**To: design team. Subject: kick-off, small left myoelectric hand with below-elbow socket**

Prosthetists who buy from us through dealers keep asking for a powered hand for wearers with small hands. We will build a left hand with five driven digits, on a below-elbow socket, controlled by two muscle electrodes. Plan for 300 a year. Each socket fits one wearer.

**Wearer.** The reference limb is 220 mm round below the elbow and 90 mm long, with the elbow 66 mm across its condyles. No harness over the shoulder.

**Size and mass.** The palm is at most 80 mm wide without the thumb, and at most 185 mm long from its rear edge to the middle fingertip. The wrist passes a 60 mm cuff. The complete prosthesis weighs at most 850 g.

**Use**
- Carry 45 kg hung in the hooked fingers, or 25 kg on the first phalanx of any one finger, static and without current. The fitter decides what the limb may bear.
- Pinch with 25 N between thumb and two fingers, and 20 N between thumb and the side of the index.
- Close the four fingers from open to fist in 1.2 s.
- Survive a 200 N push from a table on four open fingertips, and everyday knocks against the fingers.
- Turn at the wrist by at least 120° each way. The hand comes off without tools, but never by accident.
- Let the wearer change grip patterns on the hand itself.

**Power.** 7.4 V nominal. One charge covers 14 hours and 400 grips; recharging takes at most 8 hours from our 12 V adapter with its 5.5 x 2.1 mm plug. The hand must not move while charging.

**Fit and service.** Use the clinics' usual electrodes, 27 x 18 x 9.5 mm. Materials on the skin must pass ISO 10993. A clinic must be able to change a finger with hand tools.

**Shop.** We have the usual orthopaedic and precision workshop: laminating, thermoforming, printing, machining, sheet work, welding, moulding and finishing, with outside foundries, gear cutters, heat treaters, spring makers and board assemblers.

## Design

**What the brief comes down to**

The hardest case is 25 kg on one finger. On the first link's pad, 16.5 mm from the knuckle, 245 N makes 245 x 0.0165 = 4.0 N m, held without current. The hook load is 441 N, or 110 N a finger. The table push is 50 N on each tip.

**1. Four drives in the palm, one in the thumb**

A gearmotor strong enough is 38 mm long, and the first finger link is 35 mm, so the motors can't sit in the fingers. Motors in the socket would need pull cords through a turning wrist. I lay four equal drives along the palm, about 17.5 mm apart at the knuckles. They end 71 mm behind the knuckle pins, which leaves about 15 mm to the wrist plate.

A fifth drive beside them at the same pitch would need 5 x 17.5 = 88 mm, over the 80 mm limit. The thumb's motor therefore lies inside the thumb.

**2. A screw that holds the load**

A worm wheel at the knuckle has a radius of about 6 mm, so 4.0 N m puts 670 N on a tooth. At module 0.5 and 5 mm width that is about 770 MPa, too much for bronze.

A 4 x 0.8 mm screw with a bronze nut does it. Its slope, 0.8 / (3.6π) = 0.07, lies below greased friction of about 0.12, so it locks. A thrust bearing rated 1,600 N static takes the pull past the gearhead.

- Motor and reducer: 5.7 mN m at 1.54 A, through 25:1 at 80%, gives about 115 mN m. The screw, at about 34%, turns that into 310 N.
- Knuckle torque: on levers of 5.0 mm open, 7.0 mm at mid-travel and 5.6 mm in a fist, that is 1.6, 2.2 and 1.7 N m.
- Need: half the pinch is 12.5 N. With the coupled tip its lever is about 35 + 40 + 1.14 x 40 = 121 mm, or 1.5 N m.
- Speed: 760 rpm x 0.8 mm = 10.1 mm/s, over a nut stroke of 10.2 mm.

The nut's pin lies 5.8 mm off the screw's axis and would tilt it. The nut runs in a 7 mm reamed guide with about 0.03 mm of play, so the housing takes that moment.

**3. A finger that curls, folds and breaks in the right place**

One motor must bend two joints. A driven link and a crossing link, both 35 mm, form a four-bar that curls the tip.

The nut pulls through a brass link with a neck of 2 x 1.5 mm. It breaks near 3 mm² x 430 MPa = 1,300 N, before the bearing's 1,600 N. The rated finger load, at the pad's middle, gives it at most 4.0 / 0.0050 = 800 N. Beyond 1,300 x 5.0 / 245 = 27 mm from the knuckle the same load breaks it, so a ridge must keep loads behind that, or link and bearing must grow.

The driven link's pin lies in a 5 mm slot, so a knock folds the finger while the screw stands still. A spring straightens it.

An open finger needs its own stop, or a table push would go through the brass link. A saddle in the driven link lands on the crossing link's pin, 7.2 mm from the knuckle pin. A 50 N push acts there on an estimated 139 mm: 50 x 139 / 7.2 = 965 N, or 54 MPa on 3 x 6 mm.

**4. A thumb set by the other hand**

A sixth motor for the swing would add mass and take room at the palm's root. The thumb clicks by hand between two seats 68° apart, beside the fingers and opposed, and a magnetic switch reports which. Its screw pushes with 220 N on a lever of about 12 mm in a grip. I count on 2.2 N m, which is 33 N at the ribs of the tip, 67 mm out.

**5. A frame between fingers and wrist**

The chassis is milled from 7075-T6, with a 3.7 mm deck, two ribs between the motors and threads for four M4 screws that come through the wrist plate. The knuckles seat under it and the main board stands on it.

**6. A wrist that turns but doesn't let go**

A threaded coupling would unscrew as the wrist turns. A bayonet with five unevenly spaced lugs enters at one angle only. A sprung latch stops the turn at 165° each way, 15° short of that angle, until its button is pressed. Two sprung balls click every 15°. A coaxial plug carries four circuits through the turn.

**7. A socket that hangs on the elbow**

Without a harness, the inner socket grips above the condyles. Its two wings carry foam pads 52 mm apart over the 66 mm elbow, and a one-way valve keeps suction. The electrodes sit in rubber mounts that seal their windows. The outer socket carries wrist ring and battery. Both sockets are printed in PA12, since every wearer's shape differs; the inner one gets a skin-safe airtight lacquer.

**8. Current, leads and charging**

All motors at their limits draw 4 x 1.54 + 1.1 = 7.3 A, so the pack has a 7.5 A fuse and the wrist contacts carry 8 A. The 7.4 V, 1,300 mAh pack lies ahead of the limb; the charge socket takes the 5.5 x 2.1 mm plug. A changeover switch connects the pack to either the hand or the charger, never both. The thumb's lead has slack at its pivots. The electrode leads are 230 mm long, so they can be plugged with the inner socket lying outside.

A button under a rubber panel on the back of the hand changes grips.

**Making, at 300 hands a year**

- Knuckles and finger links, 1,200 each, and the thumb frame: investment cast in A356, then reamed. The hollow that follows the link inside the knuckle is awkward to mill; its core draws toward the palm.
- Chassis, thumb yoke and bracket: milled 7075-T6.
- Lead screws, bushes and the wrist's round metal parts: turned. The ring under the detent balls is hardened.
- Brass links, latch and detent plate: laser cut. The brass links' holes are reamed.
- Covers, fingertips, thumb shell and sockets: printed PA12, which needs no draft.
- Finger, thumb and palm pads, gaiter, collar and panel: moulded rubber. The pads on the first links are cut from sheet.
- Bought: gearmotors, thrust bearings, hardened pins, ball plungers, coaxial pair, battery, electrodes, valve, switch.

**Assembly and service**

1. Build each finger with its drive; screw it under the chassis.
2. Join thumb yoke, latch and neck ring to the wrist plate, and the plate to the chassis.
3. Add plungers, coupler, hollow bolt and coaxial bushing, then the main board.
4. Fit palm cover, thumb, gaiter, knuckle band, back cover and collar.
5. Fit out the socket, push the hand on with the latch pressed, and turn it.

With the gaiter unbuttoned, three screws and the aerial's plug free the covers. The index or little finger then comes out after two screws, one plug and a cable tie. For the middle and ring fingers the main board has to be lifted first, as it covers their rear screws.

**Check against the brief**

| Target | Verdict |
|---|---|
| Palm 80 mm wide, 185 mm long | met: 71.5 mm; 84 + 35 + 49 - 3 = 165 mm |
| Wrist through 60 mm | met: 52 mm over the latch button |
| 850 g | met on estimate: 740 g; to be weighed |
| 45 kg hook, 25 kg on one finger | hook to be tested; one finger missed: under the 25 kg the chassis may reach 450 of its 500 MPa, a margin of 1.1 where 1.5 is wanted, and beyond 27 mm from the knuckle the load can break the brass link |
| Pinch 25 N, key grip 20 N | to be tested: 33 N, and 2.2 / 0.080 = 27.5 N at the thumb's very tip, by calculation with an assumed screw friction; a wide object leaves little margin |
| Fist in 1.2 s | to be tested: 1.0 s at the motor's free speed, before the screw's friction |
| 200 N table push | open: about 200 x 0.165 = 33 N m at the wrist plate, against 25 N m in the 25 kg case, so the chassis must be sized for this too; to be tested: wrist and socket are not worked out for it |
| Knocks | to be tested |
| Wrist 120° each way, tool-free, safe release | turn and tool-free release met: 165°, latch; safety open: the button stands 27 - 25 = 2 mm out of the collar and frees the latch at 1.8 mm, so a table can press it; it must be sunk or guarded |
| Grip choice on the hand | met; the button's force is to be measured |
| 14 h and 400 grips | to be tested: by estimate 14 x 30 mA + 400 x 2 s x 1.5 A = 750 of 1,300 mAh |
| Recharge in 8 h, no motion | time to be tested: 1,300 / 250 = 5.2 h plus the taper, if the charger stays cool in the closed socket; no motion met, as the switch isolates the hand |
| 220 mm limb, no harness | to be tested on the wearer |
| Clinics' electrodes | met: two windows for 27 x 18 mm |
| ISO 10993 | to be tested |
| Finger change with hand tools | to be tested: the thumb's yoke lies under the index and middle drives, so these must slide out forward |

Weak spots that must be cured, and the cure tested, before a hand goes to a wearer:
- A finger just short of open is off its saddle, and about 47 N on its tip breaks the brass link, so four give way at 4 x 47 = 188 N and a wearer who leans on a table may fall. The controller therefore lets no finger rest within 20° of open, but runs it on to its saddle. At 20° the link pulls on a lever of 6.0 mm and the push acts on about 120 mm, so a finger holds 1,300 x 6.0 / 120 = 65 N, and four hold 260 N. This costs the poses close to open, and with them the grip on very wide objects. A finger that is just passing through those 20°, or is left there when the current fails, stays as weak as before; for that the neck must hold at least 50 x 139 / 5.0 = 1,390 N. The model doesn't have this yet: its show still rests the fingers 5° short of open.
- Under 25 kg on one finger the chassis keeps only 500 / 450 = 1.1 against yielding, and a bent frame may drop the load. Its deck or ribs must grow until that is 1.5, or 333 MPa, at the cost of some mass; the model doesn't have this yet. The deck alone would need about 3.7 x √(450 / 333) = 4.3 mm, which uses up the 0.6 mm under the main board. The table push may ask for more. It has still to be worked out where the stress peaks, and whether ribs can relieve it there or the board and back cover must rise.

Weak spots still open:
- The wrist detent slips above 1 to 2 N m; it holds a pose and is no lock. With the forearm level, 25 kg on the index makes 245 x 0.026 = 6.4 N m, which turns the hand and may drop the load. It needs a lock, or the buyer's word that loads hang only in line with the arm.
- The hand is not sealed, so it must stay out of water; the buyer has yet to say if that will do.

design.py (build123d, millimetres) builds the pieces and their assembly, and ends with product, the parts list, where each made piece names the folder of its shop programs. Its other words: bodies: what moves as one, the first standing still; joins: how the copies of a body hold; joints: a tree, each at 0 in the pose drawn; stops: copies that meet at the end of a range; loops: pins that close a linkage; couples: gears, screws, belts and cables; followers: pushed along until they touch; springs: their two ends; order: each copy with the way it comes from, and how far; show: about six seconds of the product at work; stands: false if it is held, hung or bolted down; mounted: what a wall, door or bench holds; slings: cloth or cord fast to two bodies; limbs: a latch, tab or flap that bends as part of its piece; carries: the load of its use; yearly: how many are made in a year; spec: the ratings, loads, sizes and flows of such a product; drives: what moves each axis; tools: tool points with their payload; harnesses: wires and cables with their ends, holds and runs, cut to length; tolerances: datums, sizes and fits that matter, by piece. Part 1 of 3:

FILE: design.py
"""Left myoelectric hand, small size, with five driven digits, on a below-elbow socket."""

import cmath
import math
from bisect import bisect
from functools import cache
from itertools import accumulate

from build123d import *


# Hand coordinates: X from the wrist to the fingertips, Y toward the little finger, Z out of the back.
YAW, PITCH, ROLL, LIFT = -109, -0.6, -14.8, 55.7
CUT, KEEP = Mode.SUBTRACT, Mode.INTERSECT

# Fingers: knuckle pin (x, y, z), fan, pitch, roll, and the length from the middle joint to the tip
FINGERS = {
    "index": ((82.5, -26.3, 3.7), -3.5, 0, 1.5, 45.5),
    "middle": ((84, -8.8, 4.6), -0.5, 0, 1.5, 49),
    "ring": ((84, 8.8, 4.6), 2.5, 0, -1.5, 45.5),
    "little": ((82.5, 26, 3.6), 5.5, 1.5, -4, 35),
}
FLEXED, OPEN, CLOSED = 26, -9, 81  # the drive link's angle below the knuckle's axis
PHALANX, PROXIMAL, LUG_ARM, LUG_ANGLE = 35, 35, 7, 13  # the crossed four-bar
EAR = (6, 4)  # the proximal link's pin, from the knuckle pin
CRANK, CRANK_ANGLE, EYE_R = 7.2, 47, 3
FOLD_SLOT, FOLD_SLOT_W, FOLD_SLOT_ANGLE = 5, 2.2, 10  # lets a knock fold the finger
PIVOT_PIN, SHORT_PIN, LINK_PIN, PLAY = 3, 2.5, 2, 0.05
BUSH_D, BUSH_L, BUSH_FLANGE = 4, 1.8, (5, 0.25)
PRESS, PIN_PRESS = 0.03, 0.02  # of bushes and pins in wrought metal
BOND_PLAY, LIGHT_PRESS = 0.03, 0.01  # castings bear little hoop strain, so their bushes and pins are set with retaining compound
BOSS_D, EAR_R, BOSS_RELIEF = 5.6, 3.4, ((5.6, -8), 6)  # round the knuckle pin; the proximal link's eyes, and its hollow that passes the boss
DOME_R, DOME_X, DOME_Z, DOME_BACK, DOME_TAIL, DOME_FOOT_W = 6.25, 2.4, 8.3, -6.3, 26, 10.8  # a ball in front, which runs back as an oval
EAR_PLAY, EAR_ROOM = 0.4, 4  # end play between cast cheeks, of fingers and thumb alike
KNUCKLE_W, TUNNEL_W, TUNNEL_BACK, ARCH_TOP, ARCH_STEP, CRANK_ROOM, STOP_ROOM = 10.2, 7.2, -3.6, 11, 8.3, -7.8, 5
PROXIMAL_W, CHANNEL_W, SCOOP, SCOOP_AT = 14, 10.8, (11.5, 5.5), (15, 8.7, 7.8)
EAR_W = CHANNEL_W - 2 * BUSH_FLANGE[1] - EAR_PLAY
WEB_W, RAIL_W, HUB_W, FORK_W, FORK_R, FORK_EDGE, FORK_SEAM = 4.2, 6, 6.8, 9.2, 4.2, 1.9, 0.25
LUG_T, LUG_R, LUG_END, LUG_GROOVE = 3, 4.3, 3.3, (1, 3.5)
HOOD_R, HOOD_W, HOOD_T, HOOD_SLOPE, HOOD_PLAY, HOOD_ARC, HOOD_RUN = 11.3, 5, 2.3, 19, 0.3, (46, 93), 4.5
HOOD_SHOULDER, EAR_WAY = (TUNNEL_W - 2 * HOOD_PLAY, 10), 3.9
EAR_ARC, SADDLE, SADDLE_D = (32, 85), ((16, 0.2), (9, 4.2)), 3.2  # the ear pin's way in the drive link, start and sweep, ends in a saddle
FORK_ROOT, FORK_PLAY, FORK_BUSH_L, NECK_Z, NECK_FLARE, NAPE_ANGLE = PHALANX - 6.4, 0.3, 3, (-2, 2.2), (25.2, 29), 120
CLEVIS_SAW, CLEVIS_PATH = 20, ((-2, -12.9), (10, -11.9))
PAD_TILT, PAD_DROP = 12, 2.2  # the fingertip pad's seat
LINK_PAD, LINK_PAD_AT = (9, 11, 1.5), (16.5, 0, -6.6)
COIL_D, COIL_WIRE, COIL_TURNS, COIL_FITTED, COIL_FREE, SPRING_BORE = 2.8, 0.4, 20, 15, 19, 3
SHOE, SHOE_STEM = (2.85, 2), (1.8, 3)  # diameter and length

# Drive, along X from the knuckle pin: 25:1 gearmotor, 4 x 0.8 screw (5/32 in, 32 to the inch), bronze nut
SCREW_D, LEAD, SCREW_TIP, JOURNAL_D, FLANGE_D, FLANGE_T = 4, 0.8, -4.3, 6, 9.5, 1.4
BLADE, BLADE_POCKET, BLADE_DEPTH = 1.5, 4.2, 3
BEARING_D, BEARING_W, WASHER_T = 12, 4.5, 1.3  # thrust ball bearing F6-12M
MOTOR_FACE, HOUSING_END, BARREL_D, BARREL_END, SPACER_D, SPACER_T, LEAD_IN = -33, -37, 14.8, -23.9, 12.4, 1.6, 0.3
SHOULDER, SCREW_BACK = MOTOR_FACE + SPACER_T + 2 * PLAY + FLANGE_T + BEARING_W, MOTOR_FACE + 0.2
# A finger grips by pulling and the thumb by pushing, so their screws' flanges lie on opposite sides of the bearing
FINGER_FLANGE, THUMB_FLANGE = SHOULDER - BEARING_W - FLANGE_T, MOTOR_FACE + SPACER_T + BEARING_W
GEAR_D, GEAR_L, MOTOR_D, MOTOR_L, MOTOR_PITCH, MOTOR_THREAD = 13, 12, 10, 38, 0.5, 4.8
NUT_BORE, NUT_L, NUT_LUG_W, NUT_DROP, NUT_NOSE, NUT_HEEL, NUT_CHAMFER, CLEVIS = 7, 10.5, 5.05, 5.8, 2.4, 4.2, 0.2, 1.6
NUT_THROAT, NUT_STOP, KNUCKLE_SLOT, FRAME_SLOT, SLOT_W, SLOT_R = 3, (-3.1, 3.2), (-23.3, -5.5), (-20, 2.5), 5.2, 2.1
GUIDE_PLAY, GUIDE_Z = 0.03, (-4.3, 5.2)  # the link pulls off the screw's axis: a close, stiff guide keeps the nut's tilt off the screw
STOP_GROOVE = (2.1, 7.4)  # squares the end of the thumb's slot
FINGER_LINK, THUMB_LINK, LINK_T, LINK_W, LINK_NECK = 12.7, 6, 1.5, 4.4, 2
FOOT_W, FOOT_Z, FOOT_SCREWS, FOOT_GRIP = 6, 7.6, (-12.5, -22), 2.3
SEATS = (((-26, 2.5), FOOT_W + 0.3, FOOT_Z), ((-38.2, -21), 9.6, FOOT_Z), ((-46.5, -33), 7.2, 6.8), ((-10, 0), 12, FOOT_Z))  # in the chassis, for foot, barrel, gearhead and cheeks: ends, width, floor

# Thumb
SWING_AT, SWING, LATERAL, OPPOSED = (-16, -16.5), 54, 20, 88  # axis (y, z); angles below the palm's plane
THUMB_PIVOT, THUMB_RAISED, THUMB_RANGE = (31.5, 8), 28, 60
ANCHOR_R, ANCHOR_ANGLE, THUMB_DRIVE_AT = 12, 120, (-4, 0, 18)
BRACKET_X, BRACKET_T, SHAFT_D, SHAFT_L, SHAFT_FIT, SET_SCREW_X = (15, 38), 8.4, 3, 32, 0.02, 33
DETENT_R, DETENT_SEAT, DETENT_T = 6, 2.5, 0.8
PLUNGER_D, PLUNGER_L, PLUNGER_BALL = 6, 13, 3  # of thumb and wrist alike
YOKE_LUG, YOKE_Z, YOKE_HALF, SWING_BUSH_D = 4, (-11.3, -5.7), 6.5, 5
YOKE_SCREWS, SENSOR_SCREWS, MAGNET_X, CLEVIS_FLOOR = ((-11.9, -9.1), (-2.6, -13.2)), (21.5, 34.5), 26, 14.5
SENSOR, SENSOR_AT, BRACKET_CHAMFER = (21, 12, 0.8), (29, -11.5), 0.9
THUMB_SCREWS, TAIL_T, LEAD_WAY, CHEEKS, FRAME_THROAT, STOP_PIN, YOKE_R = (1.5, 14), 2.2, 2.3, (BRACKET_T + 2 * BUSH_FLANGE[1] + EAR_PLAY, 14), 3.3, 3, 9
CHEEK_BACK, CHEEK_ROOT, CHEEK_BLEND = BARREL_END + 0.5, (-14, -7), 8  # the cheeks run back past the nut's stop into the barrel
THUMB_PAD_FROM, THUMB_PAD_TOP, THUMB_GROOVES = 43, 15, (62.5, 65.7, 68.9, 72.1)

# Chassis and main board
PLATE_FRONT, PLATE_BACK = -3, -8
DECK_Z, HEEL_X, HEEL_Y, HEEL_Z, HEEL_THREAD = (10.9, 14.6), 4.5, (7.2, 15), -5, 6.3
DECK_HALF, DECK_FRONT = 30.3, 76.5  # they leave a rim round each countersink of the knuckles' screws
HEEL_SCREWS = [(side * sum(HEEL_Y) / 2, z) for side in (1, -1) for z in (10.4, -0.8)]
COVER_POSTS = ((67, -17), (67, 16.2), (8.2, 11.8))
POST_SEAT, TAB_T = -6.5, 1.2
PALM_BOSS_D, PALM_RIB_TOP, PALM_RIB_T, PALM_RIB_L = (8, 8, 6.4), POST_SEAT + 1, 2, 16
BOARD, BOARD_AT, BOARD_CORNER = (46, 38, 0.8), (40.5, 2, 15.2), 1.5
BOARD_SCREWS, BOARD_REST = ((60, -1), (22.5, 10.3)), (29, -14.7)
BUTTON_REST, BUTTON_REST_D = (44.8, 2.6), 2.5
RADIO_SOCKET, AERIAL, AERIAL_AT = (61, -10.2, 18.3), (15.4, 6.4, 0.3), Pos(24, 8, -16.5) * Rot(14, 0, 0)
BOARD_HOLES = [(x - BOARD_AT[0], y - BOARD_AT[1]) for x, y in BOARD_SCREWS]
SENSOR_HOLES = [(x - SENSOR_AT[0], sum(YOKE_Z) / 2 - SENSOR_AT[1]) for x in SENSOR_SCREWS]
MOTOR_NETS = [(f"M{n}A", f"M{n}B", "+3V3", "GND", f"TURNS{n}") for n in range(1, 6)]
WRIST_NETS, SENSOR_NETS = ("VBAT", "VBAT", "GND", "GND", "OPEN", "CLOSE"), ("+3V3", "THUMB_SEAT", "GND")

# Covers
WALL, BAND_WALL, GAP, SPLIT_Z, SEAM = 1.5, 2.3, 0.3, 4.5, ((70.5, -40), (73.5, -5), (69, 40))
PANEL, PANEL_AT, PANEL_CORNERS = (45, 16.5), (46, -1, 23.4), (3.5, 7.5)  # corner radii: rear, front
PANEL_T, PANEL_CROWN = 2, (300, 50)  # radii along and across
PANEL_RIM, PANEL_WEB = 2.5, 0.8  # its bonded rim, and the web that flexes inside it
PANEL_BLEND = (13, 5, 9)  # how far the cover's swell runs out behind the panel, ahead of it and beside it
BUTTON_HIGH, TONGUE_X, TONGUE_W = 2.05, (30, 65), 6
BOSS_SEATS, POST_TOPS = (DECK_Z[1] + TAB_T, DECK_Z[1] + TAB_T, DECK_Z[1]), (DECK_Z[0], DECK_Z[0], HEEL_Z)

# Wrist
COLLAR_X, COLLAR_D, COLLAR_RIBS, PLATE_D = (-18.5, -4.3), 50, 24, 44
TREAD_GROOVE, TREAD_BLOCK, TREAD_STEP = (3, 1.3, 1.1), 4.8, 0.5  # the groove's two widths and depth; the end rows stand a step over the middle one
NECK_X, NECK_D, NECK_SEAM, COVERS_BACK = (-4.2, 2.7), 46, -1.2, 3
COLLAR_GROOVE, SKIRT_BORE, SKIRT_END, SKIRT_PLAY = (-6.5, -4.5), PLATE_D - 2.4, COLLAR_X[0] + 0.5, 0.08
RING_X, RING_D, SPIGOT_D, SPIGOT_END = (-23, -19), 47, 42, -36
HUB_D, STUD_D, COAX_D, COAX_PIN, COAX_L = 20, 12, 9, 5, 13  # M12 x 1 hollow bolt
BOLT_HEAD_D, BOLT_FLATS, BOLT_HEAD_T, DOWEL_R, DOWEL_ANGLES = 16.5, 14, 2.5, 8, (90, 315)
BAYONET = ((0, 60), (100, 120), (145, 165), (210, 255), (285, 310))  # each lug, from and to
BAYONET_R, BAYONET_T, BAYONET_PLAY, BAYONET_CHAMFER, WRIST_RANGE = 12.6, 2.5, 3, 0.4, 165  # play in degrees
COUPLING_D, COUPLING_NOSE_D, COUPLING_L, COUPLING_LIP, COUPLING_STEP = 38, 33, 10.5, 3, 6.3
CIRCLIP_T, CIRCLIP_W, CIRCLIP_GROOVE = 1.5, 2.3, (39.2, 1.6)  # snap ring SB 38, and its groove's diameter and width
CLICK_R, CLICK_ANGLES, CLICKS, CASTLES, KEY_R, PLUG_SCREW_R = 14.4, (105, 300), 24, 6, 16.7, 9
COUPLING_BORE, CLICK_SEAT, WEB_BORE, BOND_GROOVES, RING_NOSE = 29, 1, 10, (-28, -33), -9.8
CASTLE_W, CASTLE_DEPTH, CASTLE_R = 3.1, 2.2, 0.5
LATCH_ANGLE, LATCH_T, LATCH_STROKE, LATCH_TAIL, LATCH_BUTTON = 240, 3, 2.1, 14.5, 27
LATCH_SLOTS, LATCH_CORNER = ((8, 3.5), (16.3, PLATE_FRONT - PLATE_BACK)), 1.05  # inner end and depth
LATCH_COIL, LATCH_WIRE, LATCH_FITTED, LATCH_FREE = 2.8, 0.35, 6.05, 7.8
COUPLING_FRONT = PLATE_BACK - PLAY
WEB_FRONT = COUPLING_FRONT - COUPLING_L
PLUG_SEAT, WEB_BACK, PLUG_BACK = WEB_FRONT - 3, WEB_FRONT - 7, WEB_FRONT - 9
PLUG_D, WEB_WINDOW = 24, (22, 13, 4)

# Socket: places are (x, angle round it from +Y toward +Z)
SOCKET_WALL, SOCKET_EDGE, LINER_WALL, LINER_PLAY, VALVE_STEM, VALVE_L = 2.5, 1, 3, 0.25, 9.2, 9.5
VALVE_AT, SWITCH_AT, SWITCH_PITCH = (-170, 131), (-78, 190), 20
LINER_BANDS = ((-192, -181), (-132, -123))  # where the inner socket bears in the outer
LIMB_END, BRIM_EDGE, WING_WALL = (20, "dome"), 0.7, 2
BRIM_SCREWS = [(x, angle) for x, angles in ((-172, (238, 302)), (sum(LINER_BANDS[1]) / 2, (165, 205, 245, 295))) for angle in angles]
INSERT_TOP, INSERT_FLOOR, INSERT_BOSS, VALVE_BOSS = 2.9, 6.9, 9, 13  # depths are from the outer socket's skin
# From the elbow's crease round the wings to a slit and the cup for the elbow's point: x, y and the corner's radius
BRIM_TRIM = [(-194, -9, 6), (-231, -9, 8), (-231, 16, 8), (-194, 16, 3.4), (-194, 23, 3.4), (-213, 27, 6)]
WING_PAD, WING_SEATS = (13, 20, 6), ((-223, 3.5, 15.5), (-223, 3.5, -48.5))
ELECTRODES, ELECTRODE, ELECTRODE_PROUD, MOUNT = ((-151, 90), (-151, 270)), (27, 18, 9.5), 0.8, (2.5, 3)  # the rubber mount's width and thickness
MOUNT_FRAME = (2, 0.5)  # its wall, and its height over the mount
BATTERY, BATTERY_AT, TAPE_T, SHELF_T = (70, 12, 35), (-79, 6.5, -1.5), 1.5, 2
SHELF_Y = BATTERY_AT[1] + BATTERY[1] / 2 + TAPE_T
CHARGER, CHARGER_AT = (32, 28, 1), (-93, SHELF_Y + SHELF_T + 3, -2)
CHARGER_NETS, JACK_NETS, SIGNAL_NETS = ("VBAT", "CHARGE", "GND", "NTC"), ("VIN", "GND"), WRIST_NETS[-2:]
ELECTRODE_NETS = [("VSKIN", "GND", net) for net in SIGNAL_NETS]

# Skins. A row: x, y from, y to, z from, z to, fullness above and below, widest line, knuckle ripple, lean
PALM = [
    (-1, -23.3, 23.3, -23.3, 23.3, 2, 2, 0, 0, 0),
    (4, -24, 23.5, -23.2, 23.3, 2, 2, 0, 0, 0.01),
    (11, -30.5, 26.5, -22, 22.5, 2.3, 2.1, 0, 0, 0.05),
    (19, -34, 30.5, -21, 22.5, 2.5, 2.2, 0, 0, 0.1),
    (32, -36, 33.5, -20, 23, 2.7, 2.3, 0, 0, 0.11),
    (50, -36.8, 34.7, -14.5, 23.5, 3.1, 2.3, 0, 0.1, 0.08),
    (64, -36.7, 34.7, -12, 22.8, 3.8, 2.5, 0.5, 0.5, 0.04),
    (80, -35, 34.8, -9.5, 21.3, 5.5, 2.8, 1, 1, 0.02),
]
PALM_END = (4, "flat")
SOCKET = [
    (-192, -33.5, 49.5, -51.5, 31.5),
    (-165, -28.5, 51.5, -45.5, 34.5),
    (-140, -24, 51, -39.5, 35.5),
    (-105, -20.5, 44.5, -32, 33),
    (-65, -20.5, 32, -26.5, 26),
    (-38, -23, 26, -24.5, 24.5),
    (RING_X[0], -24, 24, -24, 24),
]
# The wearer's limb, 220 round below the elbow and 90 long. Its condyles are 66 wide; the wings' pads close in to 52 above them
LIMB = [(-233, -32, 37, -49, 16, 4, 4), (-221, -31, 38, -49, 16, 4, 4), (-207, -29.5, 40.5, -47.5, 20.5, 2.8, 3), (-192, -27.2, 43.2, -45, 25), (-180, -24.5, 44, -39.5, 24.2), (-165, -21, 44, -32.2, 21.8), (-119, -15, 42.5, -26.2, 22.5)]
THUMB = [(-2, -9.3, 9.3, 9.3, 27.8, 3.4, 3), (18, -9.3, 9.3, 9.3, 27.8, 3.4, 3), (36, -9.3, 9.3, 9.3, 27.3, 3.4, 3), (55, -9.5, 9.5, 9.3, 27, 3, 3), (66, -9.8, 9.8, 9, 25.8, 2.6, 3), (80, -9.8, 9.8, 9.5, 23.2, 2.4, 2.8)]
WAIST = [(x, -half, half, -12, top, 3.5, 8, -0.5) for x, half, top in ((-4, 7, 7.7), (4, 7, 7.7), (15, 6.1, 7.5), (25, 6.9, 7.9), (39, 7, 7.9))]
# The gaiter's rings in the thumb's plane: outer end (x, r), inner end (x, r), half width, depth of fold
GAITER = [(7.5, -16, 47, -16, 15, 0), (7, -3, 47, -3, 16, 0), (6.5, 9, 47, 8, 16, 0.4), (9.5, 19, 44.5, 14.5, 13.5, 0.9), (13.5, 32.5, 45.5, 19.5, 12.5, 0.9), (26.5, 41.5, 49, 23.5, 12.5, 0.9), (39, 46, 53.5, 27.5, 11.8, 0.6), (50.1, 49.9, 59.4, 32.5, 10.2, 0)]
GAITER_WALL, GAITER_FOLDS, GAITER_LIP = 1.2, 9, 1.3


# Linkages. A point in a digit's plane is a complex number, x + z j.
def polar(radius, degrees):
    return cmath.rect(radius, math.radians(degrees))


def xz(point):
    return point.real, point.imag


def between(a, b):
    """The place of a link that is pinned at a and points to b."""
    return Pos(a.real, 0, a.imag) * Rot(0, -math.degrees(cmath.phase(b - a)), 0)


def meeting(a, from_a, b, from_b):
    span = abs(b - a)
    along = (from_a**2 - from_b**2 + span**2) / (2 * span)
    return a + (b - a) / span * complex(along, -math.sqrt(from_a**2 - along**2))


def nut_pin(drive_pin, link):
    return complex(drive_pin.real - math.sqrt(link**2 - (drive_pin.imag + NUT_DROP) ** 2), -NUT_DROP)


MIDDLE_JOINT = polar(PHALANX, -FLEXED)
CHEEK_JOINT = meeting(complex(*EAR), PROXIMAL, MIDDLE_JOINT, LUG_ARM)
CRANK_PIN, CHEEK_PIN = polar(CRANK, -CRANK_ANGLE), polar(LUG_ARM, -LUG_ANGLE)
EAR_OPEN = complex(*EAR) * polar(1, OPEN)  # where the ear pin lies in an open finger's drive link
SADDLE_AT = EAR_OPEN + 1j * EAR_OPEN / abs(EAR_OPEN) * (SADDLE_D - PIVOT_PIN) / 2
ANCHOR = complex(*THUMB_PIVOT) + polar(ANCHOR_R, ANCHOR_ANGLE)
FOLD = between(CRANK_PIN, CRANK_PIN + polar(1, FOLD_SLOT_ANGLE))  # X runs along the fold slot and the return spring
SPRING_FLOOR, SPRING_START = LINK_W / 2 - 0.5, LINK_W / 2 + SHOE[1]
SPRING_PIN = CRANK_PIN + polar(SPRING_START + COIL_FITTED + LINK_PIN / 2, FOLD_SLOT_ANGLE)
KNUCKLES = [Pos(place) * Rot(0, 0, fan) * Rot(0, pitch, 0) * Rot(roll, 0, 0) for place, fan, pitch, roll, _ in FINGERS.values()]
BRACKET, LATCH = Pos(0, *SWING_AT) * Rot(90 + SWING, 0, 0), Rot(LATCH_ANGLE, 0, 0)
YOKE_LUGS = (BRACKET_X[0] - PLAY - YOKE_LUG, BRACKET_X[1] + PLAY)


# Smooth bodies
def swell(x, y, z):
    """What the back of the hand rises by at a point of its skin, to run flush into the panel's crown."""
    along, across = x - PANEL_AT[0], y - PANEL_AT[1]
    corner = PANEL_CORNERS[along > 0]
    past = [max(abs(v) - size / 2 + corner, 0) for v, size in zip((along, across), PANEL)]
    outside = 1 - corner / max(math.hypot(*past), corner)
    t = min(outside * math.hypot(past[0] / PANEL_BLEND[along > 0], past[1] / PANEL_BLEND[2]), 1)
    crown = PANEL_AT[2] + PANEL_T - sum(v * v / (2 * radius) for v, radius in zip((along, across), PANEL_CROWN))
    return max(crown - z, 0) * (1 - t) ** 2 * (1 + 2 * t)


def section(x, y0, y1, z0, z1, above, below, mid, ripple=0, lean=0, spans=10, lift=None):
    """A rounded outline across X; a ripple raises its top over each knuckle, and lift round the panel."""
    centre, half, edges = (y0 + y1) / 2, (y1 - y0) / 2, []
    for high, power, wave, count in ((z1 - mid, above, ripple, spans), (z0 - mid, below, 0, min(spans, 14))):
        fine = []
        for k in range(401):
            turn = k * math.pi / 400
            y = centre + half * math.copysign(abs(math.cos(turn)) ** (2 / power), math.cos(turn))
            rise = math.sin(turn) ** (2 / power) if 0 < k < 400 else 0
            fine.append(Vector(x, y, mid + lean * (y - centre) + high * rise - wave * rise**4 * (math.cos(y * math.tau / 17) + y / 50)))
        run = [0, *accumulate((b - a).length for a, b in zip(fine, fine[1:]))]
        spots = [(bisect(run, s := run[-1] * k / count) - 1, s) for k in range(1, count)]
        points = [fine[0], *(fine[i] + (fine[i + 1] - fine[i]) * ((s - run[i]) / (run[i + 1] - run[i])) for i, s in spots), fine[-1]]
        if lift and high > 0:
            points = [point + Vector(0, 0, lift(*point)) for point in points]
        ways = [Vector(0, 0, math.copysign(run[-1] / count, way * high)) for way in (1, -1)]
        edges.append(Edge.make_spline(points, ways, parameters=list(range(count + 1)), scale=False))
    return Wire(edges)


def blend(rows, steps, count):
    """Rows at even steps, on curves that pass through the given ones without overshoot."""
    rates = [[(v - u) / h for u, v in zip(a, b)] for a, b, h in zip(rows, rows[1:], steps)]
    slopes = [rates[0], *([2 * p * q / (p + q) if p * q > 0 else 0 for p, q in zip(a, b)] for a, b in zip(rates, rates[1:])), rates[-1]]
    out = []
    for i in range(count):
        s, k = i * sum(steps) / (count - 1), 0
        while k < len(steps) - 1 and s > steps[k]:
            s, k = s - steps[k], k + 1
        t, h = s / steps[k], steps[k]
        out.append([(1 + 2 * t) * (1 - t) ** 2 * a + t * (1 - t) ** 2 * h * p + t * t * (3 - 2 * t) * b + t * t * (t - 1) * h * q for a, b, p, q in zip(rows[k], rows[k + 1], slopes[k], slopes[k + 1])])
    return out


def laid(rows, wall=0.0, end=None, count=16):
    """The sections of a skin, or of the room a wall inside it. end: (depth, "dome" or "flat") closes the front."""
    rows = [(*r, *(2, 2, (r[3] + r[4]) / 2, 0, 0)[len(r) - 5 :]) for r in rows]
    if wall:
        near = [(rows[max(k - 1, 0)], rows[min(k + 1, len(rows) - 1)]) for k in range(len(rows))]
        rows = [(r[0], *(r[i] + wall * math.hypot(1, (b[i] - a[i]) / (b[0] - a[0])) * (1 if i % 2 else -1) for i in range(1, 5)), *r[5:]) for r, (a, b) in zip(rows, near)]
        rows[0], rows[-1] = (rows[0][0] - 0.5, *rows[0][1:]), (rows[-1][0] + (-wall if end else 0.5), *rows[-1][1:])
    if end:
        x, y0, y1, z0, z1, above, below, mid, *top = rows.pop()
        depth, y = end[0] - wall, (y0 + y1) / 2
        for f in (1, 0.99, 0.97, 0.93, 0.87, 0.8, 0.7, 0.6, 0.5, 0.4, 0.3, 0.2, 0.12):
            shrink, edge = (f, 0) if end[1] == "dome" else (1, depth * (1 - f))
            across = (y + (y0 - y) * shrink + edge, y + (y1 - y) * shrink - edge, mid + (z0 - mid) * shrink + edge, mid + (z1 - mid) * shrink - edge)
            rows.append((x - depth * (1 - math.sqrt(1 - f * f)), *across, above, below, mid, *top))
    steps = [math.hypot(b[0] - a[0], max(abs(v - u) for u, v in zip(a[1:5], b[1:5]))) for a, b in zip(rows, rows[1:])]
    return blend(rows, steps, count)


def skin(rows, wall=0.0, end=None, count=16, spans=10, lift=None):
    return Solid.make_loft([section(*row, spans, lift) for row in laid(rows, wall, end, count)])


@cache
def palm_skin(wall=0.0):
    return skin(PALM, wall, PALM_END, 40, 28)


@cache
def thumb_skin(wall=0.0):
    return skin(THUMB, wall, (8, "dome"), 34)


@cache
def gaiter_skin(wall=0.0):
    rings = blend(GAITER, [1] * (len(GAITER) - 1), 3 * GAITER_FOLDS + 1)
    wires = []
    for k, (x0, r0, x1, r1, half, fold) in enumerate(rings):
        outer, inner = Vector(x0, 0, r0), Vector(x1, 0, r1)
        up = (outer - inner).normalized()
        onward, swell = Vector(0, 1, 0).cross(up), (fold if k % 3 else -fold) * 0.8 - wall
        wide, high, past = half + swell, (outer - inner).length / 2 + swell, 0.3 * wall * ((k == len(rings) - 1) - (k == 0))
        wires.append(Plane((outer + inner) / 2, onward, up) * section(past, -wide, wide, -high, high, 3, 3, 0))
    folds = [Face.make_surface_from_curves(*pair) for a, b in zip(wires, wires[1:]) for pair in zip(a.edges(), b.edges())]
    return Solid(Shell([Face(wires[0]), *folds, Face(wires[-1])]))


def on_skin(rows, x, angle, end=None):
    """A plane that touches a round skin: its Z points outward and its X toward the hand."""
    fine = laid(rows, end=end, count=400)
    k = bisect([row[0] for row in fine], x)
    way = polar(1, angle)
    a, b = (Vector(r[0], (r[1] + r[2] + (r[2] - r[1]) * way.real) / 2, (r[3] + r[4] + (r[4] - r[3]) * way.imag) / 2) for r in fine[k - 1 : k + 1])
    return Plane(a, b - a, Vector(0, -way.imag, way.real).cross(b - a))


# Features
def turned(*profile, mode=Mode.ADD):
    """Revolves (x, diameter) corners about X."""
    revolve(Face(Wire.make_polygon([(x, d / 2, 0) for x, d in profile])), Axis.X, mode=mode)


def turned_upright(*profile):
    """Revolves (z, diameter) corners about Z."""
    revolve(Face(Wire.make_polygon([(d / 2, 0, z) for z, d in profile])), Axis.Z)


def rod(at, along, d, length, mode=Mode.ADD):
    add(Solid.make_cylinder(d / 2, length, Plane(at, z_dir=along)), mode=mode)


def block(xs, ys, zs, mode=Mode.ADD):
    """A box between limits; a single number for ys is a width about Y = 0."""
    ys = ys if isinstance(ys, tuple) else (-ys / 2, ys / 2)
    add(Solid.make_box(xs[1] - xs[0], ys[1] - ys[0], zs[1] - zs[0], Plane((xs[0], ys[0], zs[0]))), mode=mode)


def cross_hole(at, d):
    rod((at[0], -12, at[1]), (0, 1, 0), d, 24, CUT)


PITCHES = {2: 0.4, 2.5: 0.45, 3: 0.5, 4: 0.7, 6: 1}


def tapped(at, along, d, depth):
    """A blind thread, with two pitches of core hole under it."""
    rod(at, along, d, depth, CUT)
    rod(at, along, d - PITCHES[d], depth + 2 * PITCHES[d], CUT)


def countersunk(plane, d, depth):
    """A clearance hole for an ISO 10642 screw whose head's face lies in the plane."""
    head, hole = 1.12 * d, d / 2 + 0.1
    rim = math.ceil(head)
    outline = [(0, 3), (rim, 3), (rim, rim - head), (hole, hole - head), (hole, -depth), (0, -depth)]
    revolve(plane * Face(Wire.make_polygon([(r, 0, z) for r, z in outline])), Axis(plane.origin, plane.z_dir), mode=CUT)


# Drives
def drive_bores():
    """Motor thread M13 x 0.5, a 12 H7 seat for the F6-12M thrust bearing, and the nut's guide."""
    start = (HOUSING_END, 0, 0)
    rod(start, (1, 0, 0), GEAR_D, MOTOR_THREAD, CUT)
    rod(start, (1, 0, 0), GEAR_D - MOTOR_PITCH, MOTOR_FACE + SPACER_T - HOUSING_END, CUT)
    rod(start, (1, 0, 0), BEARING_D, SHOULDER - HOUSING_END, CUT)
    rod(start, (1, 0, 0), NUT_BORE, -1 - HOUSING_END, CUT)
    turned((HOUSING_END, 0), (HOUSING_END, GEAR_D + 2 * LEAD_IN), (HOUSING_END + GEAR_D / 2 + LEAD_IN, 0), mode=CUT)


def lug_slot(xs):
    """Keeps the nut from turning."""
    with BuildSketch(Plane.XY.offset(-2)) as slot:
        with Locations((sum(xs) / 2, 0)):
            RectangleRounded(xs[1] - xs[0], SLOT_W, SLOT_R)
    extrude(slot.sketch, amount=-6, mode=CUT)


def screw_shank(flange):
    """From the tip to the flange; a finger's screw has the bearing's journal on this side."""
    face = flange + FLANGE_T
    step = face + BEARING_W - WASHER_T
    journal = [(step, SCREW_D), (step, JOURNAL_D), (face, JOURNAL_D)] if flange == FINGER_FLANGE else [(face, SCREW_D)]
    return [(SCREW_TIP, SCREW_D - 1), (SCREW_TIP - 0.5, SCREW_D), *journal, (face, FLANGE_D)]


def make_lead_screw(flange=FINGER_FLANGE):
    with BuildPart() as screw:
        turned((SCREW_TIP, 0), *screw_shank(flange), (flange, FLANGE_D), (flange, JOURNAL_D), (SCREW_BACK + 0.2, JOURNAL_D), (SCREW_BACK, JOURNAL_D - 0.4), (SCREW_BACK, 0))
        with BuildSketch(Plane.YZ.offset(SCREW_BACK)):
            SlotOverall(BLADE_POCKET, BLADE, rotation=90)
        extrude(amount=BLADE_DEPTH, mode=CUT)
    return screw.part


def make_thumb_lead_screw():
    return make_lead_screw(THUMB_FLANGE)


def make_bearing_spacer():
    """The gearhead's case clamps it. It guides the screw's end and keeps all thrust off the gearhead's shaft."""
    with BuildPart() as spacer:
        turned((0, JOURNAL_D + PLAY), (0, SPACER_D), (SPACER_T, SPACER_D), (SPACER_T, JOURNAL_D + PLAY))
    return spacer.part


def make_drive_nut():
    """Its origin lies on the screw's axis, above the link pin. Thread, guide and bearing run in PTFE grease."""
    with BuildPart() as nut:
        rod((NUT_NOSE, 0, 0), (-1, 0, 0), NUT_BORE - GUIDE_PLAY, NUT_L)
        block((-NUT_HEEL, NUT_NOSE), NUT_LUG_W, (-NUT_DROP - NUT_NOSE, 0))
        ends = nut.edges().group_by(Axis.X)
        chamfer(ends[0] + ends[-1], NUT_CHAMFER)
        block((-NUT_L, 3), CLEVIS, (-10, -NUT_THROAT), CUT)
        rod((NUT_NOSE, 0, 0), (-1, 0, 0), SCREW_D, NUT_L, CUT)
        cross_hole((0, -NUT_DROP), LINK_PIN + PLAY)
    return nut.part


def make_overload_link(length=FINGER_LINK, neck=LINK_NECK):
    """Its neck breaks before the screw and its bearing are harmed. It is slack in an open finger, which lies on its ear pin."""
    with BuildPart() as link:
        with BuildSketch(Plane.XZ):
            with Locations((length / 2, 0)):
                SlotCenterToCenter(length, LINK_W)
                if neck < LINK_W:
                    with GridLocations(0, neck + 8, 1, 2):
                        Circle(4, mode=CUT)
            with Locations((0, 0), (length, 0)):
                Circle((LINK_PIN - PIN_PRESS) / 2, mode=CUT)
        extrude(amount=LINK_T / 2, both=True)
    return link.part


def make_thumb_link():
    return make_overload_link(THUMB_LINK, LINK_W)


# Fingers
def hood_section(plane, floor, play=0.0):
    """The black tongue in the dome: a round rib between two shoulders. The plane's Y points away from the knuckle pin."""
    (wide, shoulder), rib = HOOD_SHOULDER, HOOD_W / 2
    with BuildSketch(plane, mode=Mode.PRIVATE) as tongue:
        with Locations((0, HOOD_R - rib)):
            Circle(rib + play)
        with Locations((0, floor)):
            Rectangle(wide + 2 * play, shoulder + play - floor, align=(Align.CENTER, Align.MIN))
            Rectangle(2 * wide, HOOD_W, align=(Align.CENTER, Align.MAX), mode=CUT)
        fillet(tongue.vertices().filter_by(lambda v: abs(v.X) > rib + play and v.Y > floor + 0.5), 0.5 + play)
    return tongue.sketch


def knuckle_hollow():
    """Follows the tongue's swing inside the dome, and opens in a close arch. It is open toward the palm all along."""
    arch_r, deep = HOOD_W / 2 + HOOD_PLAY, -20
    with BuildPart() as hollow:
        crest = hood_section(Plane.YZ, 0, HOOD_PLAY)
        revolve(crest, Axis.Y, 90)
        extrude(crest, amount=TUNNEL_BACK)
        extrude(hollow.faces().sort_by(Axis.Z)[0], amount=-deep)
        with BuildSketch(Plane.YZ.offset(DOME_X)):
            with Locations((0, ARCH_TOP - arch_r)):
                Circle(arch_r)
            with Locations((0, ARCH_STEP)):
                Rectangle(TUNNEL_W, ARCH_STEP - deep, align=(Align.CENTER, Align.MAX))
        extrude(amount=2 * DOME_R)
        block((-6, 0), TUNNEL_W, (deep, STOP_ROOM))  # room for the nut's stop
        block((CRANK_ROOM, 0), TUNNEL_W, (deep, -1))
    return hollow.part


def knuckle_body():
    with BuildPart() as knuckle:
        with BuildSketch(Plane((DOME_X, 0, DOME_Z)), mode=Mode.PRIVATE) as plan:  # dome
            Ellipse(DOME_TAIL, DOME_R)
            Rectangle(DOME_X - DOME_BACK, 3 * DOME_R, align=(Align.MAX, Align.CENTER), mode=KEEP)
            with BuildLine():
                nose = CenterArc((0, 0), DOME_R, -90, 180)
                Line(nose @ 1, nose @ 0)
            make_face()
        revolve(plan.sketch.split(Plane.XZ, Keep.BOTTOM), Axis((0, 0, DOME_Z), (1, 0, 0)), 180)
        extrude(plan.sketch, amount=DOME_Z, dir=(0, 0, -1))
        for side in (1, -1):  # its flanks lean in toward the palm
            with BuildSketch(Plane.YZ):
                Polygon((side * DOME_FOOT_W / 2, 0), (side * (DOME_R + GAP), DOME_Z), (side * (DOME_R + GAP), 0), align=None)
            extrude(amount=2 * DOME_R, both=True, mode=CUT)
        with BuildSketch(Plane.XZ):  # cheeks
            Polygon((-10, -2.4), (1.9, -3.3), (7.6, 1.1), (6, 7.2), (-7.2, 7.2), (-10, 5.2), align=None)
            Circle(3.9)
            with Locations(EAR):
                Circle(3.4)
        extrude(amount=KNUCKLE_W / 2, both=True)
        for side in (1, -1):  # room for the proximal link's ears
            with BuildSketch(Plane.XZ.offset(side * EAR_W / 2)):
                with Locations((EAR[0] - EAR_ROOM, EAR[1] + EAR_ROOM)):
                    RectangleRounded(20, 20, EAR_ROOM, align=(Align.MIN, Align.MAX))
            extrude(amount=side * 2, mode=CUT)
        with BuildPart(Plane.XZ) as boss:  # seats the knuckle pin one diameter deep on each side
            Cylinder(BOSS_D / 2, PROXIMAL_W)
            fillet(boss.edges().filter_by(GeomType.CIRCLE), 0.3)
        turned((HOUSING_END, 0), (HOUSING_END, BARREL_D), (BARREL_END, BARREL_D), (BARREL_END + 2, 10), (TUNNEL_BACK, 10), (TUNNEL_BACK, 0))  # drive housing
        block((BARREL_END, CRANK_ROOM), KNUCKLE_W, GUIDE_Z)  # square walls, which the nut's tail can't wedge apart
        block((-34, DOME_BACK + 1), FOOT_W, (0, FOOT_Z))
    return knuckle.part


def make_knuckle():
    body, hollow = knuckle_body(), knuckle_hollow()
    with BuildPart() as knuckle:
        add(body)
        add(hollow, mode=CUT)
        drive_bores()
        lug_slot(KNUCKLE_SLOT)
        for place in ((0, 0), EAR):
            cross_hole(place, PIVOT_PIN - LIGHT_PRESS)
        cross_hole(NUT_STOP, SHORT_PIN - LIGHT_PRESS)
        for x in FOOT_SCREWS:
            rod((x, 0, 0), (0, 0, 1), 2.5, FOOT_Z, CUT)
    return knuckle.part


def scoops(wall=0.0):
    """An oval hollow in each upper edge of the proximal link."""
    x, y, z = SCOOP_AT
    for side in (1, -1):
        with BuildSketch(Plane((x, side * y, z), (1, 0, 0), (0, -1, side))) as oval:
            Ellipse(SCOOP[0] + wall, SCOOP[1] + wall)
            Rectangle(40, 10, align=(Align.CENTER, Align.MIN), mode=KEEP)
        revolve(oval.sketch, Axis((0, side * y, z), (1, 0, 0)), mode=CUT)


def proximal_channel():
    """The room inside the proximal link: wide at both joints, narrow at the waist."""
    with BuildPart() as channel:
        with BuildSketch(Plane.YZ.offset(-6)):
            half = CHANNEL_W / 2
            Polygon((-half, -14), (half, -14), (half, 4.6), (4, 6.3), (-4, 6.3), (-half, 4.6), align=None)
        extrude(amount=48)
        for side in (1, -1):
            with BuildSketch():
                Polygon(*[(x, side * y) for x, y in ((8, 5.5), (11.5, 3.8), (18, 3.8), (20.5, 5.5))], align=None)
            extrude(amount=15, both=True, mode=CUT)
            with BuildSketch(Plane.XY.offset(2.9)):
                Polygon(*[(x, side * y) for x, y in ((4.2, 5.5), (7.5, 3.8), (20, 3.8), (22.4, 5.5))], align=None)
            extrude(amount=6, dir=(0, 0, 1), mode=CUT)
        scoops(1.1)
    return channel.part


def proximal_casting():
    channel = proximal_channel()
    with BuildPart() as link:
        add(skin(WAIST, count=18, spans=14))
        with BuildSketch(Plane.XZ):
            Polygon((0, -EAR_R), (16, -4), (PROXIMAL, -EAR_R), (PROXIMAL, EAR_R), (26.7, EAR_R), (25.1, 4.6), (25, 9), (3.6, 9), (2.4, 4.4), (1.4, EAR_R), (0, EAR_R), align=None)
            with Locations((0, 0), (PROXIMAL, 0)):
                Circle(EAR_R)
            with Locations(BOSS_RELIEF[0]):
                Circle(BOSS_RELIEF[1], mode=CUT)
        extrude(amount=PROXIMAL_W, both=True, mode=KEEP)
        add(channel, mode=CUT)
        scoops()
    return link.part


def make_proximal_link():
    with BuildPart() as link:
        add(proximal_casting())
        for x in (0, PROXIMAL):
            cross_hole((x, 0), BUSH_D)
    return link.part


def make_bush(pin, outside, length, flange=None):
    with BuildPart() as bush:
        turned((0, pin + PLAY), (0, outside), (length - 0.3, outside), (length, outside - 0.2), (length, pin + PLAY))
        if flange:
            turned((0, pin + PLAY), (0, flange[0]), (flange[1], flange[0]), (flange[1], pin + PLAY))
    return bush.part


def make_pivot_bush():
    return make_bush(PIVOT_PIN, BUSH_D - BOND_PLAY, BUSH_L, BUSH_FLANGE)


def make_swing_bush():
    return make_bush(SHAFT_D, SWING_BUSH_D + PRESS, YOKE_LUG)


def make_eye_bush():
    return make_bush(PIVOT_PIN, BUSH_D - BOND_PLAY, HUB_W)


def make_fork_bush():
    return make_bush(SHORT_PIN, BUSH_D - BOND_PLAY, FORK_BUSH_L)

def fork_gap():
    """Closes round the lug on the back of the finger, and leaves room on the palm side for the lug's swing."""
    radius = LUG_R + FORK_PLAY
    with BuildPart() as gap:
        with BuildSketch(Plane.XZ):
            with Locations((PHALANX, 0)):
                Circle(radius)
                Rectangle(20, 2 * radius, align=(Align.MIN, Align.CENTER))
            Polygon((FORK_ROOT, -radius), (PHALANX, -radius), (PHALANX, 2.4), (PHALANX - 3.8, 2.4), (FORK_ROOT + 1.4, 0.9), (FORK_ROOT, 0.9), align=None)
        extrude(amount=(LUG_T + FORK_PLAY) / 2, both=True)
    return gap.part


def fork_head():
    """As wide and as round as the fingertip's root, so that the finger runs on unbroken under the bright link."""
    (low, high), (start, full) = NECK_Z, NECK_FLARE
    with BuildPart() as head:
        with BuildSketch(Plane.XZ) as side:
            with BuildLine():
                eye = CenterArc((PHALANX, 0), FORK_R, NAPE_ANGLE, -180 - NAPE_ANGLE - math.degrees(math.asin(low / FORK_R)))
                nape = eye @ 0 + (eye % 0) * ((high - (eye @ 0).Y) / (eye % 0).Y)
                Polyline(eye @ 1, (start, low), (start, high), nape, eye @ 0)
            make_face()
            for corner, radius in ((nape, 3), (eye @ 1, 0.6)):
                fillet(side.vertices().sort_by_distance(corner)[0], radius)
        extrude(amount=FORK_W / 2, both=True)
        fillet(head.faces().filter_by(Plane.XZ).edges().filter_by(lambda edge: edge.center().X > start + 0.1), FORK_EDGE)
        for hand in (1, -1):  # the web flares into it
            with BuildSketch():
                Polygon((start, hand * WEB_W / 2), (full, hand * (FORK_W / 2 + 0.1)), (start, hand * FORK_W), align=None)
            extrude(amount=FORK_R, both=True, mode=CUT)
    return head.part


def drive_link_casting():
    """The black link inside the bright one. Its hood shows in the dome and its fork at the middle joint; its saddle stops the open finger on the ear pin."""
    crest, under, (low, high) = polar(HOOD_R - 1.4, 90 - HOOD_SLOPE), LINK_PAD_AT[2], NECK_Z
    belly = [(12, under), (22.5, under), (27.6, low)]
    head, gap = fork_head(), fork_gap()
    with BuildPart() as link:
        with BuildSketch(Plane.XZ):  # web, cut away round the ear pin
            Polygon((0, 0), *belly, (27.6, high), xz(crest), align=None)
            with BuildLine(mode=Mode.PRIVATE):
                ear_path = CenterArc((0, 0), math.hypot(*EAR), *EAR_ARC)
            SlotArc(ear_path, EAR_WAY, mode=CUT)
        extrude(amount=WEB_W / 2, both=True)
        revolve(hood_section(Plane.YZ.rotated((0, 90 - HOOD_ARC[1], 0)), HOOD_R - HOOD_T), Axis.Y, HOOD_ARC[1] - HOOD_ARC[0])
        with BuildSketch(Plane.YZ.rotated((0, HOOD_SLOPE, 0))):  # the hood's rib runs on under the bright link
            with Locations((0, HOOD_R - HOOD_W / 2)):
                Circle(HOOD_W / 2 - PLAY)
                Rectangle(HOOD_W, HOOD_W, align=(Align.CENTER, Align.MAX), mode=CUT)
        extrude(amount=HOOD_RUN)
        with BuildSketch(Plane.XZ):  # eye, crank, saddle and palm-side rail
            Polygon((0, 0), (0, -2.9), xz(CRANK_PIN + polar(EYE_R - 0.1, 215)), xz(CRANK_PIN + polar(EYE_R - 0.1, 283)), *belly, (27.6, 0.6), *SADDLE, align=None)
            with Locations((0, 0), xz(CRANK_PIN)):
                Circle(EYE_R)
            SlotArc(ear_path, EAR_WAY, mode=CUT)
        extrude(amount=RAIL_W / 2, both=True)
        add(head)
        add(gap, mode=CUT)
    return link.part


def make_drive_link():
    with BuildPart() as link:
        add(drive_link_casting())
        with BuildSketch(Plane.XZ):  # clevis for the overload link
            SlotArc(Edge.make_line(*CLEVIS_PATH), CLEVIS_SAW)
        extrude(amount=(LINK_T + FORK_PLAY) / 2, both=True, mode=CUT)
        with BuildSketch(Plane.XZ):
            with Locations(xz(CRANK_PIN + polar(FOLD_SLOT / 2, FOLD_SLOT_ANGLE))):
                SlotCenterToCenter(FOLD_SLOT, FOLD_SLOT_W, rotation=FOLD_SLOT_ANGLE)
        extrude(amount=RAIL_W, both=True, mode=CUT)
        cross_hole(xz(SADDLE_AT), SADDLE_D)  # the saddle's seat
        for x in (0, PHALANX):
            cross_hole((x, 0), BUSH_D)
        with Locations(FOLD):  # the return spring's bore, drilled through the fork's gap
            rod((SPRING_FLOOR, 0, 0), (1, 0, 0), SPRING_BORE, PHALANX, CUT)
        cross_hole(xz(SPRING_PIN), LINK_PIN - LIGHT_PRESS)
    return link.part


def make_link_pad():
    with BuildPart() as pad:
        with BuildSketch():
            RectangleRounded(*LINK_PAD[:2], 2.5)
        extrude(amount=-LINK_PAD[2])
    return pad.part


def make_return_spring():
    """Holds the link pin at the end of the fold slot with 3.2 N. It stands still in a grip; only a knock works it, to 7.3 N."""
    return make_ring(COIL_D - 2 * COIL_WIRE, COIL_D, COIL_FITTED)


def make_spring_shoe():
    """Seats the return spring; the overload link's eye turns on its face."""
    (d, head), (stem_d, stem) = SHOE, SHOE_STEM
    with BuildPart() as shoe:
        turned((0, 0), (0, d), (head, d), (head, stem_d), (head + stem - LEAD_IN, stem_d), (head + stem, stem_d - 2 * LEAD_IN), (head + stem, 0))
    return shoe.part


def make_finger_lug():
    with BuildPart() as lug:
        with BuildSketch(Plane.XZ) as outline:
            Circle(LUG_R)
            Polygon((0, -LUG_R), (8, -4.2), (9.5, -3), (9.5, -1), (15, -0.5), (15, 3), (LUG_END, 3), (LUG_END, LUG_R + 0.5), (0, LUG_R), align=None)
            fillet(outline.vertices().sort_by(Axis.Y)[-1], 0.8)
            Circle((SHORT_PIN - PIN_PRESS) / 2, mode=CUT)
            with Locations(xz(CHEEK_PIN)):
                Circle((PIVOT_PIN - PIN_PRESS) / 2, mode=CUT)
        extrude(amount=LUG_T / 2, both=True)
        block((-3, 6), LUG_GROOVE[0], (LUG_GROOVE[1], 6), CUT)
    return lug.part


def pad_seat(length):
    return Pos(length, 0, -PAD_DROP) * Rot(0, PAD_TILT, 0)


def make_fingertip(length=FINGERS["index"][-1]):
    """Two phalanges in one piece, with a slight fixed bend. The cheek pin passes through it and its lug, and so locks the two together."""
    rows = [(0, 4.7, -4.5, 4.3, 4.2, 4.6), (9, 4.9, -4.8, 5.8, 3.4, 3.8), (0.5 * length, 5.3, -2.6, 7.4, 3, 3.5), (length - 10, 5.9, -3.6, 5.8, 3, 3.5), (length, 6, -4.4, 4.6, 3, 3.5)]
    with BuildPart(Plane.XZ) as cup:  # follows the fork's round head
        Cylinder(FORK_R + FORK_SEAM, FORK_W + 0.8)
        fillet(cup.edges().filter_by(GeomType.CIRCLE), FORK_EDGE + FORK_SEAM)
    with BuildPart() as tip:
        add(skin([(x, -half, half, *rest) for x, half, *rest in rows], end=(5.5, "dome"), count=24))
        add(cup.part, mode=CUT)
        with BuildSketch(Plane.XZ):  # room for the fork's neck in a fist
            Polygon((-1, -6), (6.5, -6), (2.8, 0), (1.6, 0), (1.6, 6), (-1, 6), align=None)
        extrude(amount=7, both=True, mode=CUT)
        with BuildSketch(Plane.XZ):  # pocket for the lug
            Polygon((0, 7), (LUG_END + 0.2, 7), (LUG_END + 0.2, 3.2), (15.4, 3.2), (15.4, -1.2), (9.7, -1.2), (9.7, -6), (0, -6), align=None)
        extrude(amount=LUG_T / 2 + 0.12, both=True, mode=CUT)
        cross_hole(xz(CHEEK_PIN), PIVOT_PIN + 0.2)
        with Locations(pad_seat(length)):
            block((-18.2, 3), 16, (-8, 0), CUT)
    return tip.part


def make_middle_fingertip():
    return make_fingertip(FINGERS["middle"][-1])


def make_little_fingertip():
    return make_fingertip(FINGERS["little"][-1])


def finger_pad_skin():
    return skin([(x, -half, half, -deep, 3, 2, 3, 0.4) for x, half, deep in ((-18, 5.5, 4.4), (-11, 6.2, 4.6), (0, 6.3, 4))], end=(5.5, "dome"), count=14)


def make_finger_pad():
    with BuildPart() as pad:
        add(finger_pad_skin())
        split(bisect_by=Plane.XY, keep=Keep.BOTTOM)
    return pad.part


# Thumb
def swung(radius, swing):
    """A place (y, z) about the thumb's swing axis."""
    return xz(complex(*SWING_AT) + polar(radius, 180 + swing))


def yoke_lug(x):
    y, z = SWING_AT
    waist, first, last = (y - YOKE_HALF, YOKE_Z[0] - 1.5), swung(YOKE_R, LATERAL - 26), swung(YOKE_R, OPPOSED + 28)
    with BuildSketch(Plane.YZ.offset(x)) as lug:
        Polygon((y - YOKE_HALF, -6), (y + 4.2, -6), (y + 4.2, z - 6), last, (y, z), first, waist, align=None)
        fillet(lug.vertices().sort_by_distance(waist)[0], 5.2)
        with BuildLine():
            ThreePointArc(first, swung(YOKE_R, SWING), last)
            Polyline(last, (y, z), first)
        make_face()
    return lug.sketch


def make_thumb_yoke():
    """Carries the swing shaft at both ends, with a stop at each of the thumb's seats."""
    (y, z), front = SWING_AT, YOKE_LUGS[1] + YOKE_LUG
    with BuildPart() as yoke:
        with BuildSketch(Plane.XY.offset(YOKE_Z[0])) as bar:
            Polygon((PLATE_FRONT, -15), (7, -15), (YOKE_LUGS[0], y - YOKE_HALF), (front, y - YOKE_HALF), (front, y + YOKE_HALF), (15, y + YOKE_HALF), (5.5, 1), (PLATE_FRONT, 1), align=None)
            fillet(bar.vertices().filter_by(lambda v: round(v.X, 1) in (7, 15)), 4)
        extrude(amount=YOKE_Z[1] - YOKE_Z[0])
        with BuildSketch(Plane.YZ.offset(PLATE_FRONT)):  # the heel also closes the wrist latch's slot
            Polygon((-15, -6), (1, -6), (1, -17), (-11, -17), (-15, -13), align=None)
        extrude(amount=HEEL_X - PLATE_FRONT)
        for x, thick in zip(YOKE_LUGS, (YOKE_LUG - DETENT_T, YOKE_LUG)):
            extrude(yoke_lug(x), amount=thick, dir=(1, 0, 0))
        rod((YOKE_LUGS[0], y, z), (1, 0, 0), SWING_BUSH_D, 40, CUT)
        with BuildSketch(Plane.YZ.offset(YOKE_LUGS[1])):
            with BuildLine():
                travel = CenterArc(SWING_AT, DETENT_R, 181 + LATERAL, OPPOSED - LATERAL - 2)
            SlotArc(travel, STOP_PIN + 0.2)
        extrude(amount=YOKE_LUG, mode=CUT)
        for place in YOKE_SCREWS:
            tapped((PLATE_FRONT, *place), (1, 0, 0), 3, 5.8)
        for x in SENSOR_SCREWS:
            tapped((x, y + YOKE_HALF, sum(YOKE_Z) / 2), (0, -1, 0), 2, 5)
    return yoke.part


def make_detent_plate():
    """A hard track for the plunger's ball, which holds 0.35 N m in either seat. It sits on the rear bush, with its edge against the yoke's bar."""
    with BuildPart() as plate:
        extrude(yoke_lug(0), amount=DETENT_T, dir=(1, 0, 0))
        split(bisect_by=Plane.XY.offset(YOKE_Z[0] - PLAY), keep=Keep.BOTTOM)
        rod((0, *SWING_AT), (1, 0, 0), SWING_BUSH_D + 2 * PLAY, DETENT_T, CUT)
        for seat in (LATERAL, OPPOSED):
            rod((0, *swung(DETENT_R, seat)), (1, 0, 0), DETENT_SEAT, DETENT_T, CUT)
    return plate.part


def make_thumb_bracket():
    """Swings on the yoke and carries the thumb's pivot and the link's anchor."""
    (back, front), half = BRACKET_X, BRACKET_T / 2
    with BuildPart() as bracket:
        with BuildSketch(Plane.XZ) as outline:
            Polygon((back, -2.6), (front, -2.6), (front, 9), (34, 9.4), xz(ANCHOR + polar(2.4, 35)), xz(ANCHOR + polar(2.4, 150)), (back + 3.5, 10.6), (back, 10.2), align=None)
            fillet(outline.vertices().filter_by(lambda v: v.X in (34, back + 3.5)), 2.6)
            with Locations(xz(ANCHOR)):
                Circle(2.4)
        extrude(amount=half, both=True)
        chamfer(bracket.edges().filter_by(Axis.X).group_by(Axis.Z)[0].sort_by(Axis.Y)[0], BRACKET_CHAMFER)  # passes the sensor
        block((back, front), CLEVIS, (CLEVIS_FLOOR, 22), CUT)
        rod((back, 0, 0), (1, 0, 0), SHAFT_D + SHAFT_FIT, front - back, CUT)
        cross_hole(THUMB_PIVOT, PIVOT_PIN - PIN_PRESS)
        cross_hole(xz(ANCHOR), LINK_PIN + PLAY)
        tapped((back, 0, DETENT_R), (1, 0, 0), PLUNGER_D, PLUNGER_L + 1.5)
        rod((front, 0, DETENT_R), (-1, 0, 0), STOP_PIN - PIN_PRESS, 3.8, CUT)
        rod((SET_SCREW_X, -half, 0), (0, 1, 0), 2.5, half, CUT)
        rod((MAGNET_X, -half, 0), (0, 1, 0), 3.1, 1, CUT)
    return bracket.part


def thumb_frame_casting():
    """The thumb's drive housing, with the two cheeks that it pivots on and a spine for the shell."""
    pivot = (THUMB_DRIVE_AT[0], -THUMB_DRIVE_AT[2])
    with BuildPart() as frame:
        turned((HOUSING_END, 0), (HOUSING_END, BARREL_D), (BARREL_END, BARREL_D), (BARREL_END + 2, 11), (-1, 11), (-1, 0))
        with BuildSketch(Plane.XZ) as cheek:
            Polygon((-1, 0), (CHEEK_BACK, 0), (CHEEK_BACK, CHEEK_ROOT[1]), CHEEK_ROOT, (pivot[0] - 3.1, pivot[1] - 1.7), (pivot[0] + 3, pivot[1] + 1.9), (-5.4, -8.4), (-5.4, -4.6), (-1, -3.5), align=None)
            fillet(cheek.vertices().sort_by_distance(CHEEK_ROOT)[0], CHEEK_BLEND)
            with Locations(pivot):
                Circle(3.6)
        extrude(amount=CHEEKS[1] / 2, both=True)
        block((-34, -1), FOOT_W, (0, FOOT_Z))
        block((-18, 2), CHEEKS[0], (-25, -FRAME_THROAT), CUT)
    return frame.part


def make_thumb_frame():
    with BuildPart() as frame:
        add(thumb_frame_casting())
        drive_bores()
        lug_slot(FRAME_SLOT)
        with BuildSketch(Plane.XY.offset(-2)):  # the nut's lug stops flat on this wall, with thread to spare
            with Locations((FRAME_SLOT[0] + STOP_GROOVE[0] / 2, 0)):
                SlotOverall(STOP_GROOVE[1], STOP_GROOVE[0], rotation=90)
        extrude(amount=-6, mode=CUT)
        cross_hole((THUMB_DRIVE_AT[0], -THUMB_DRIVE_AT[2]), BUSH_D)
        for x in THUMB_SCREWS:
            rod((THUMB_DRIVE_AT[0] - x, 0, 0), (0, 0, 1), 2.5, FOOT_Z, CUT)
    return frame.part


def thumb_core():
    """The shell's wall round the motor, under the pad."""
    return Solid.make_cylinder(MOTOR_D / 2 + 1.9, 39, Plane((30, 0, THUMB_DRIVE_AT[2]), z_dir=(1, 0, 0)))


def thumb_pad_zone():
    with BuildPart() as zone:
        block((THUMB_PAD_FROM, 85), 24, (5, THUMB_PAD_TOP))
        add(thumb_core(), mode=CUT)
    return zone.part
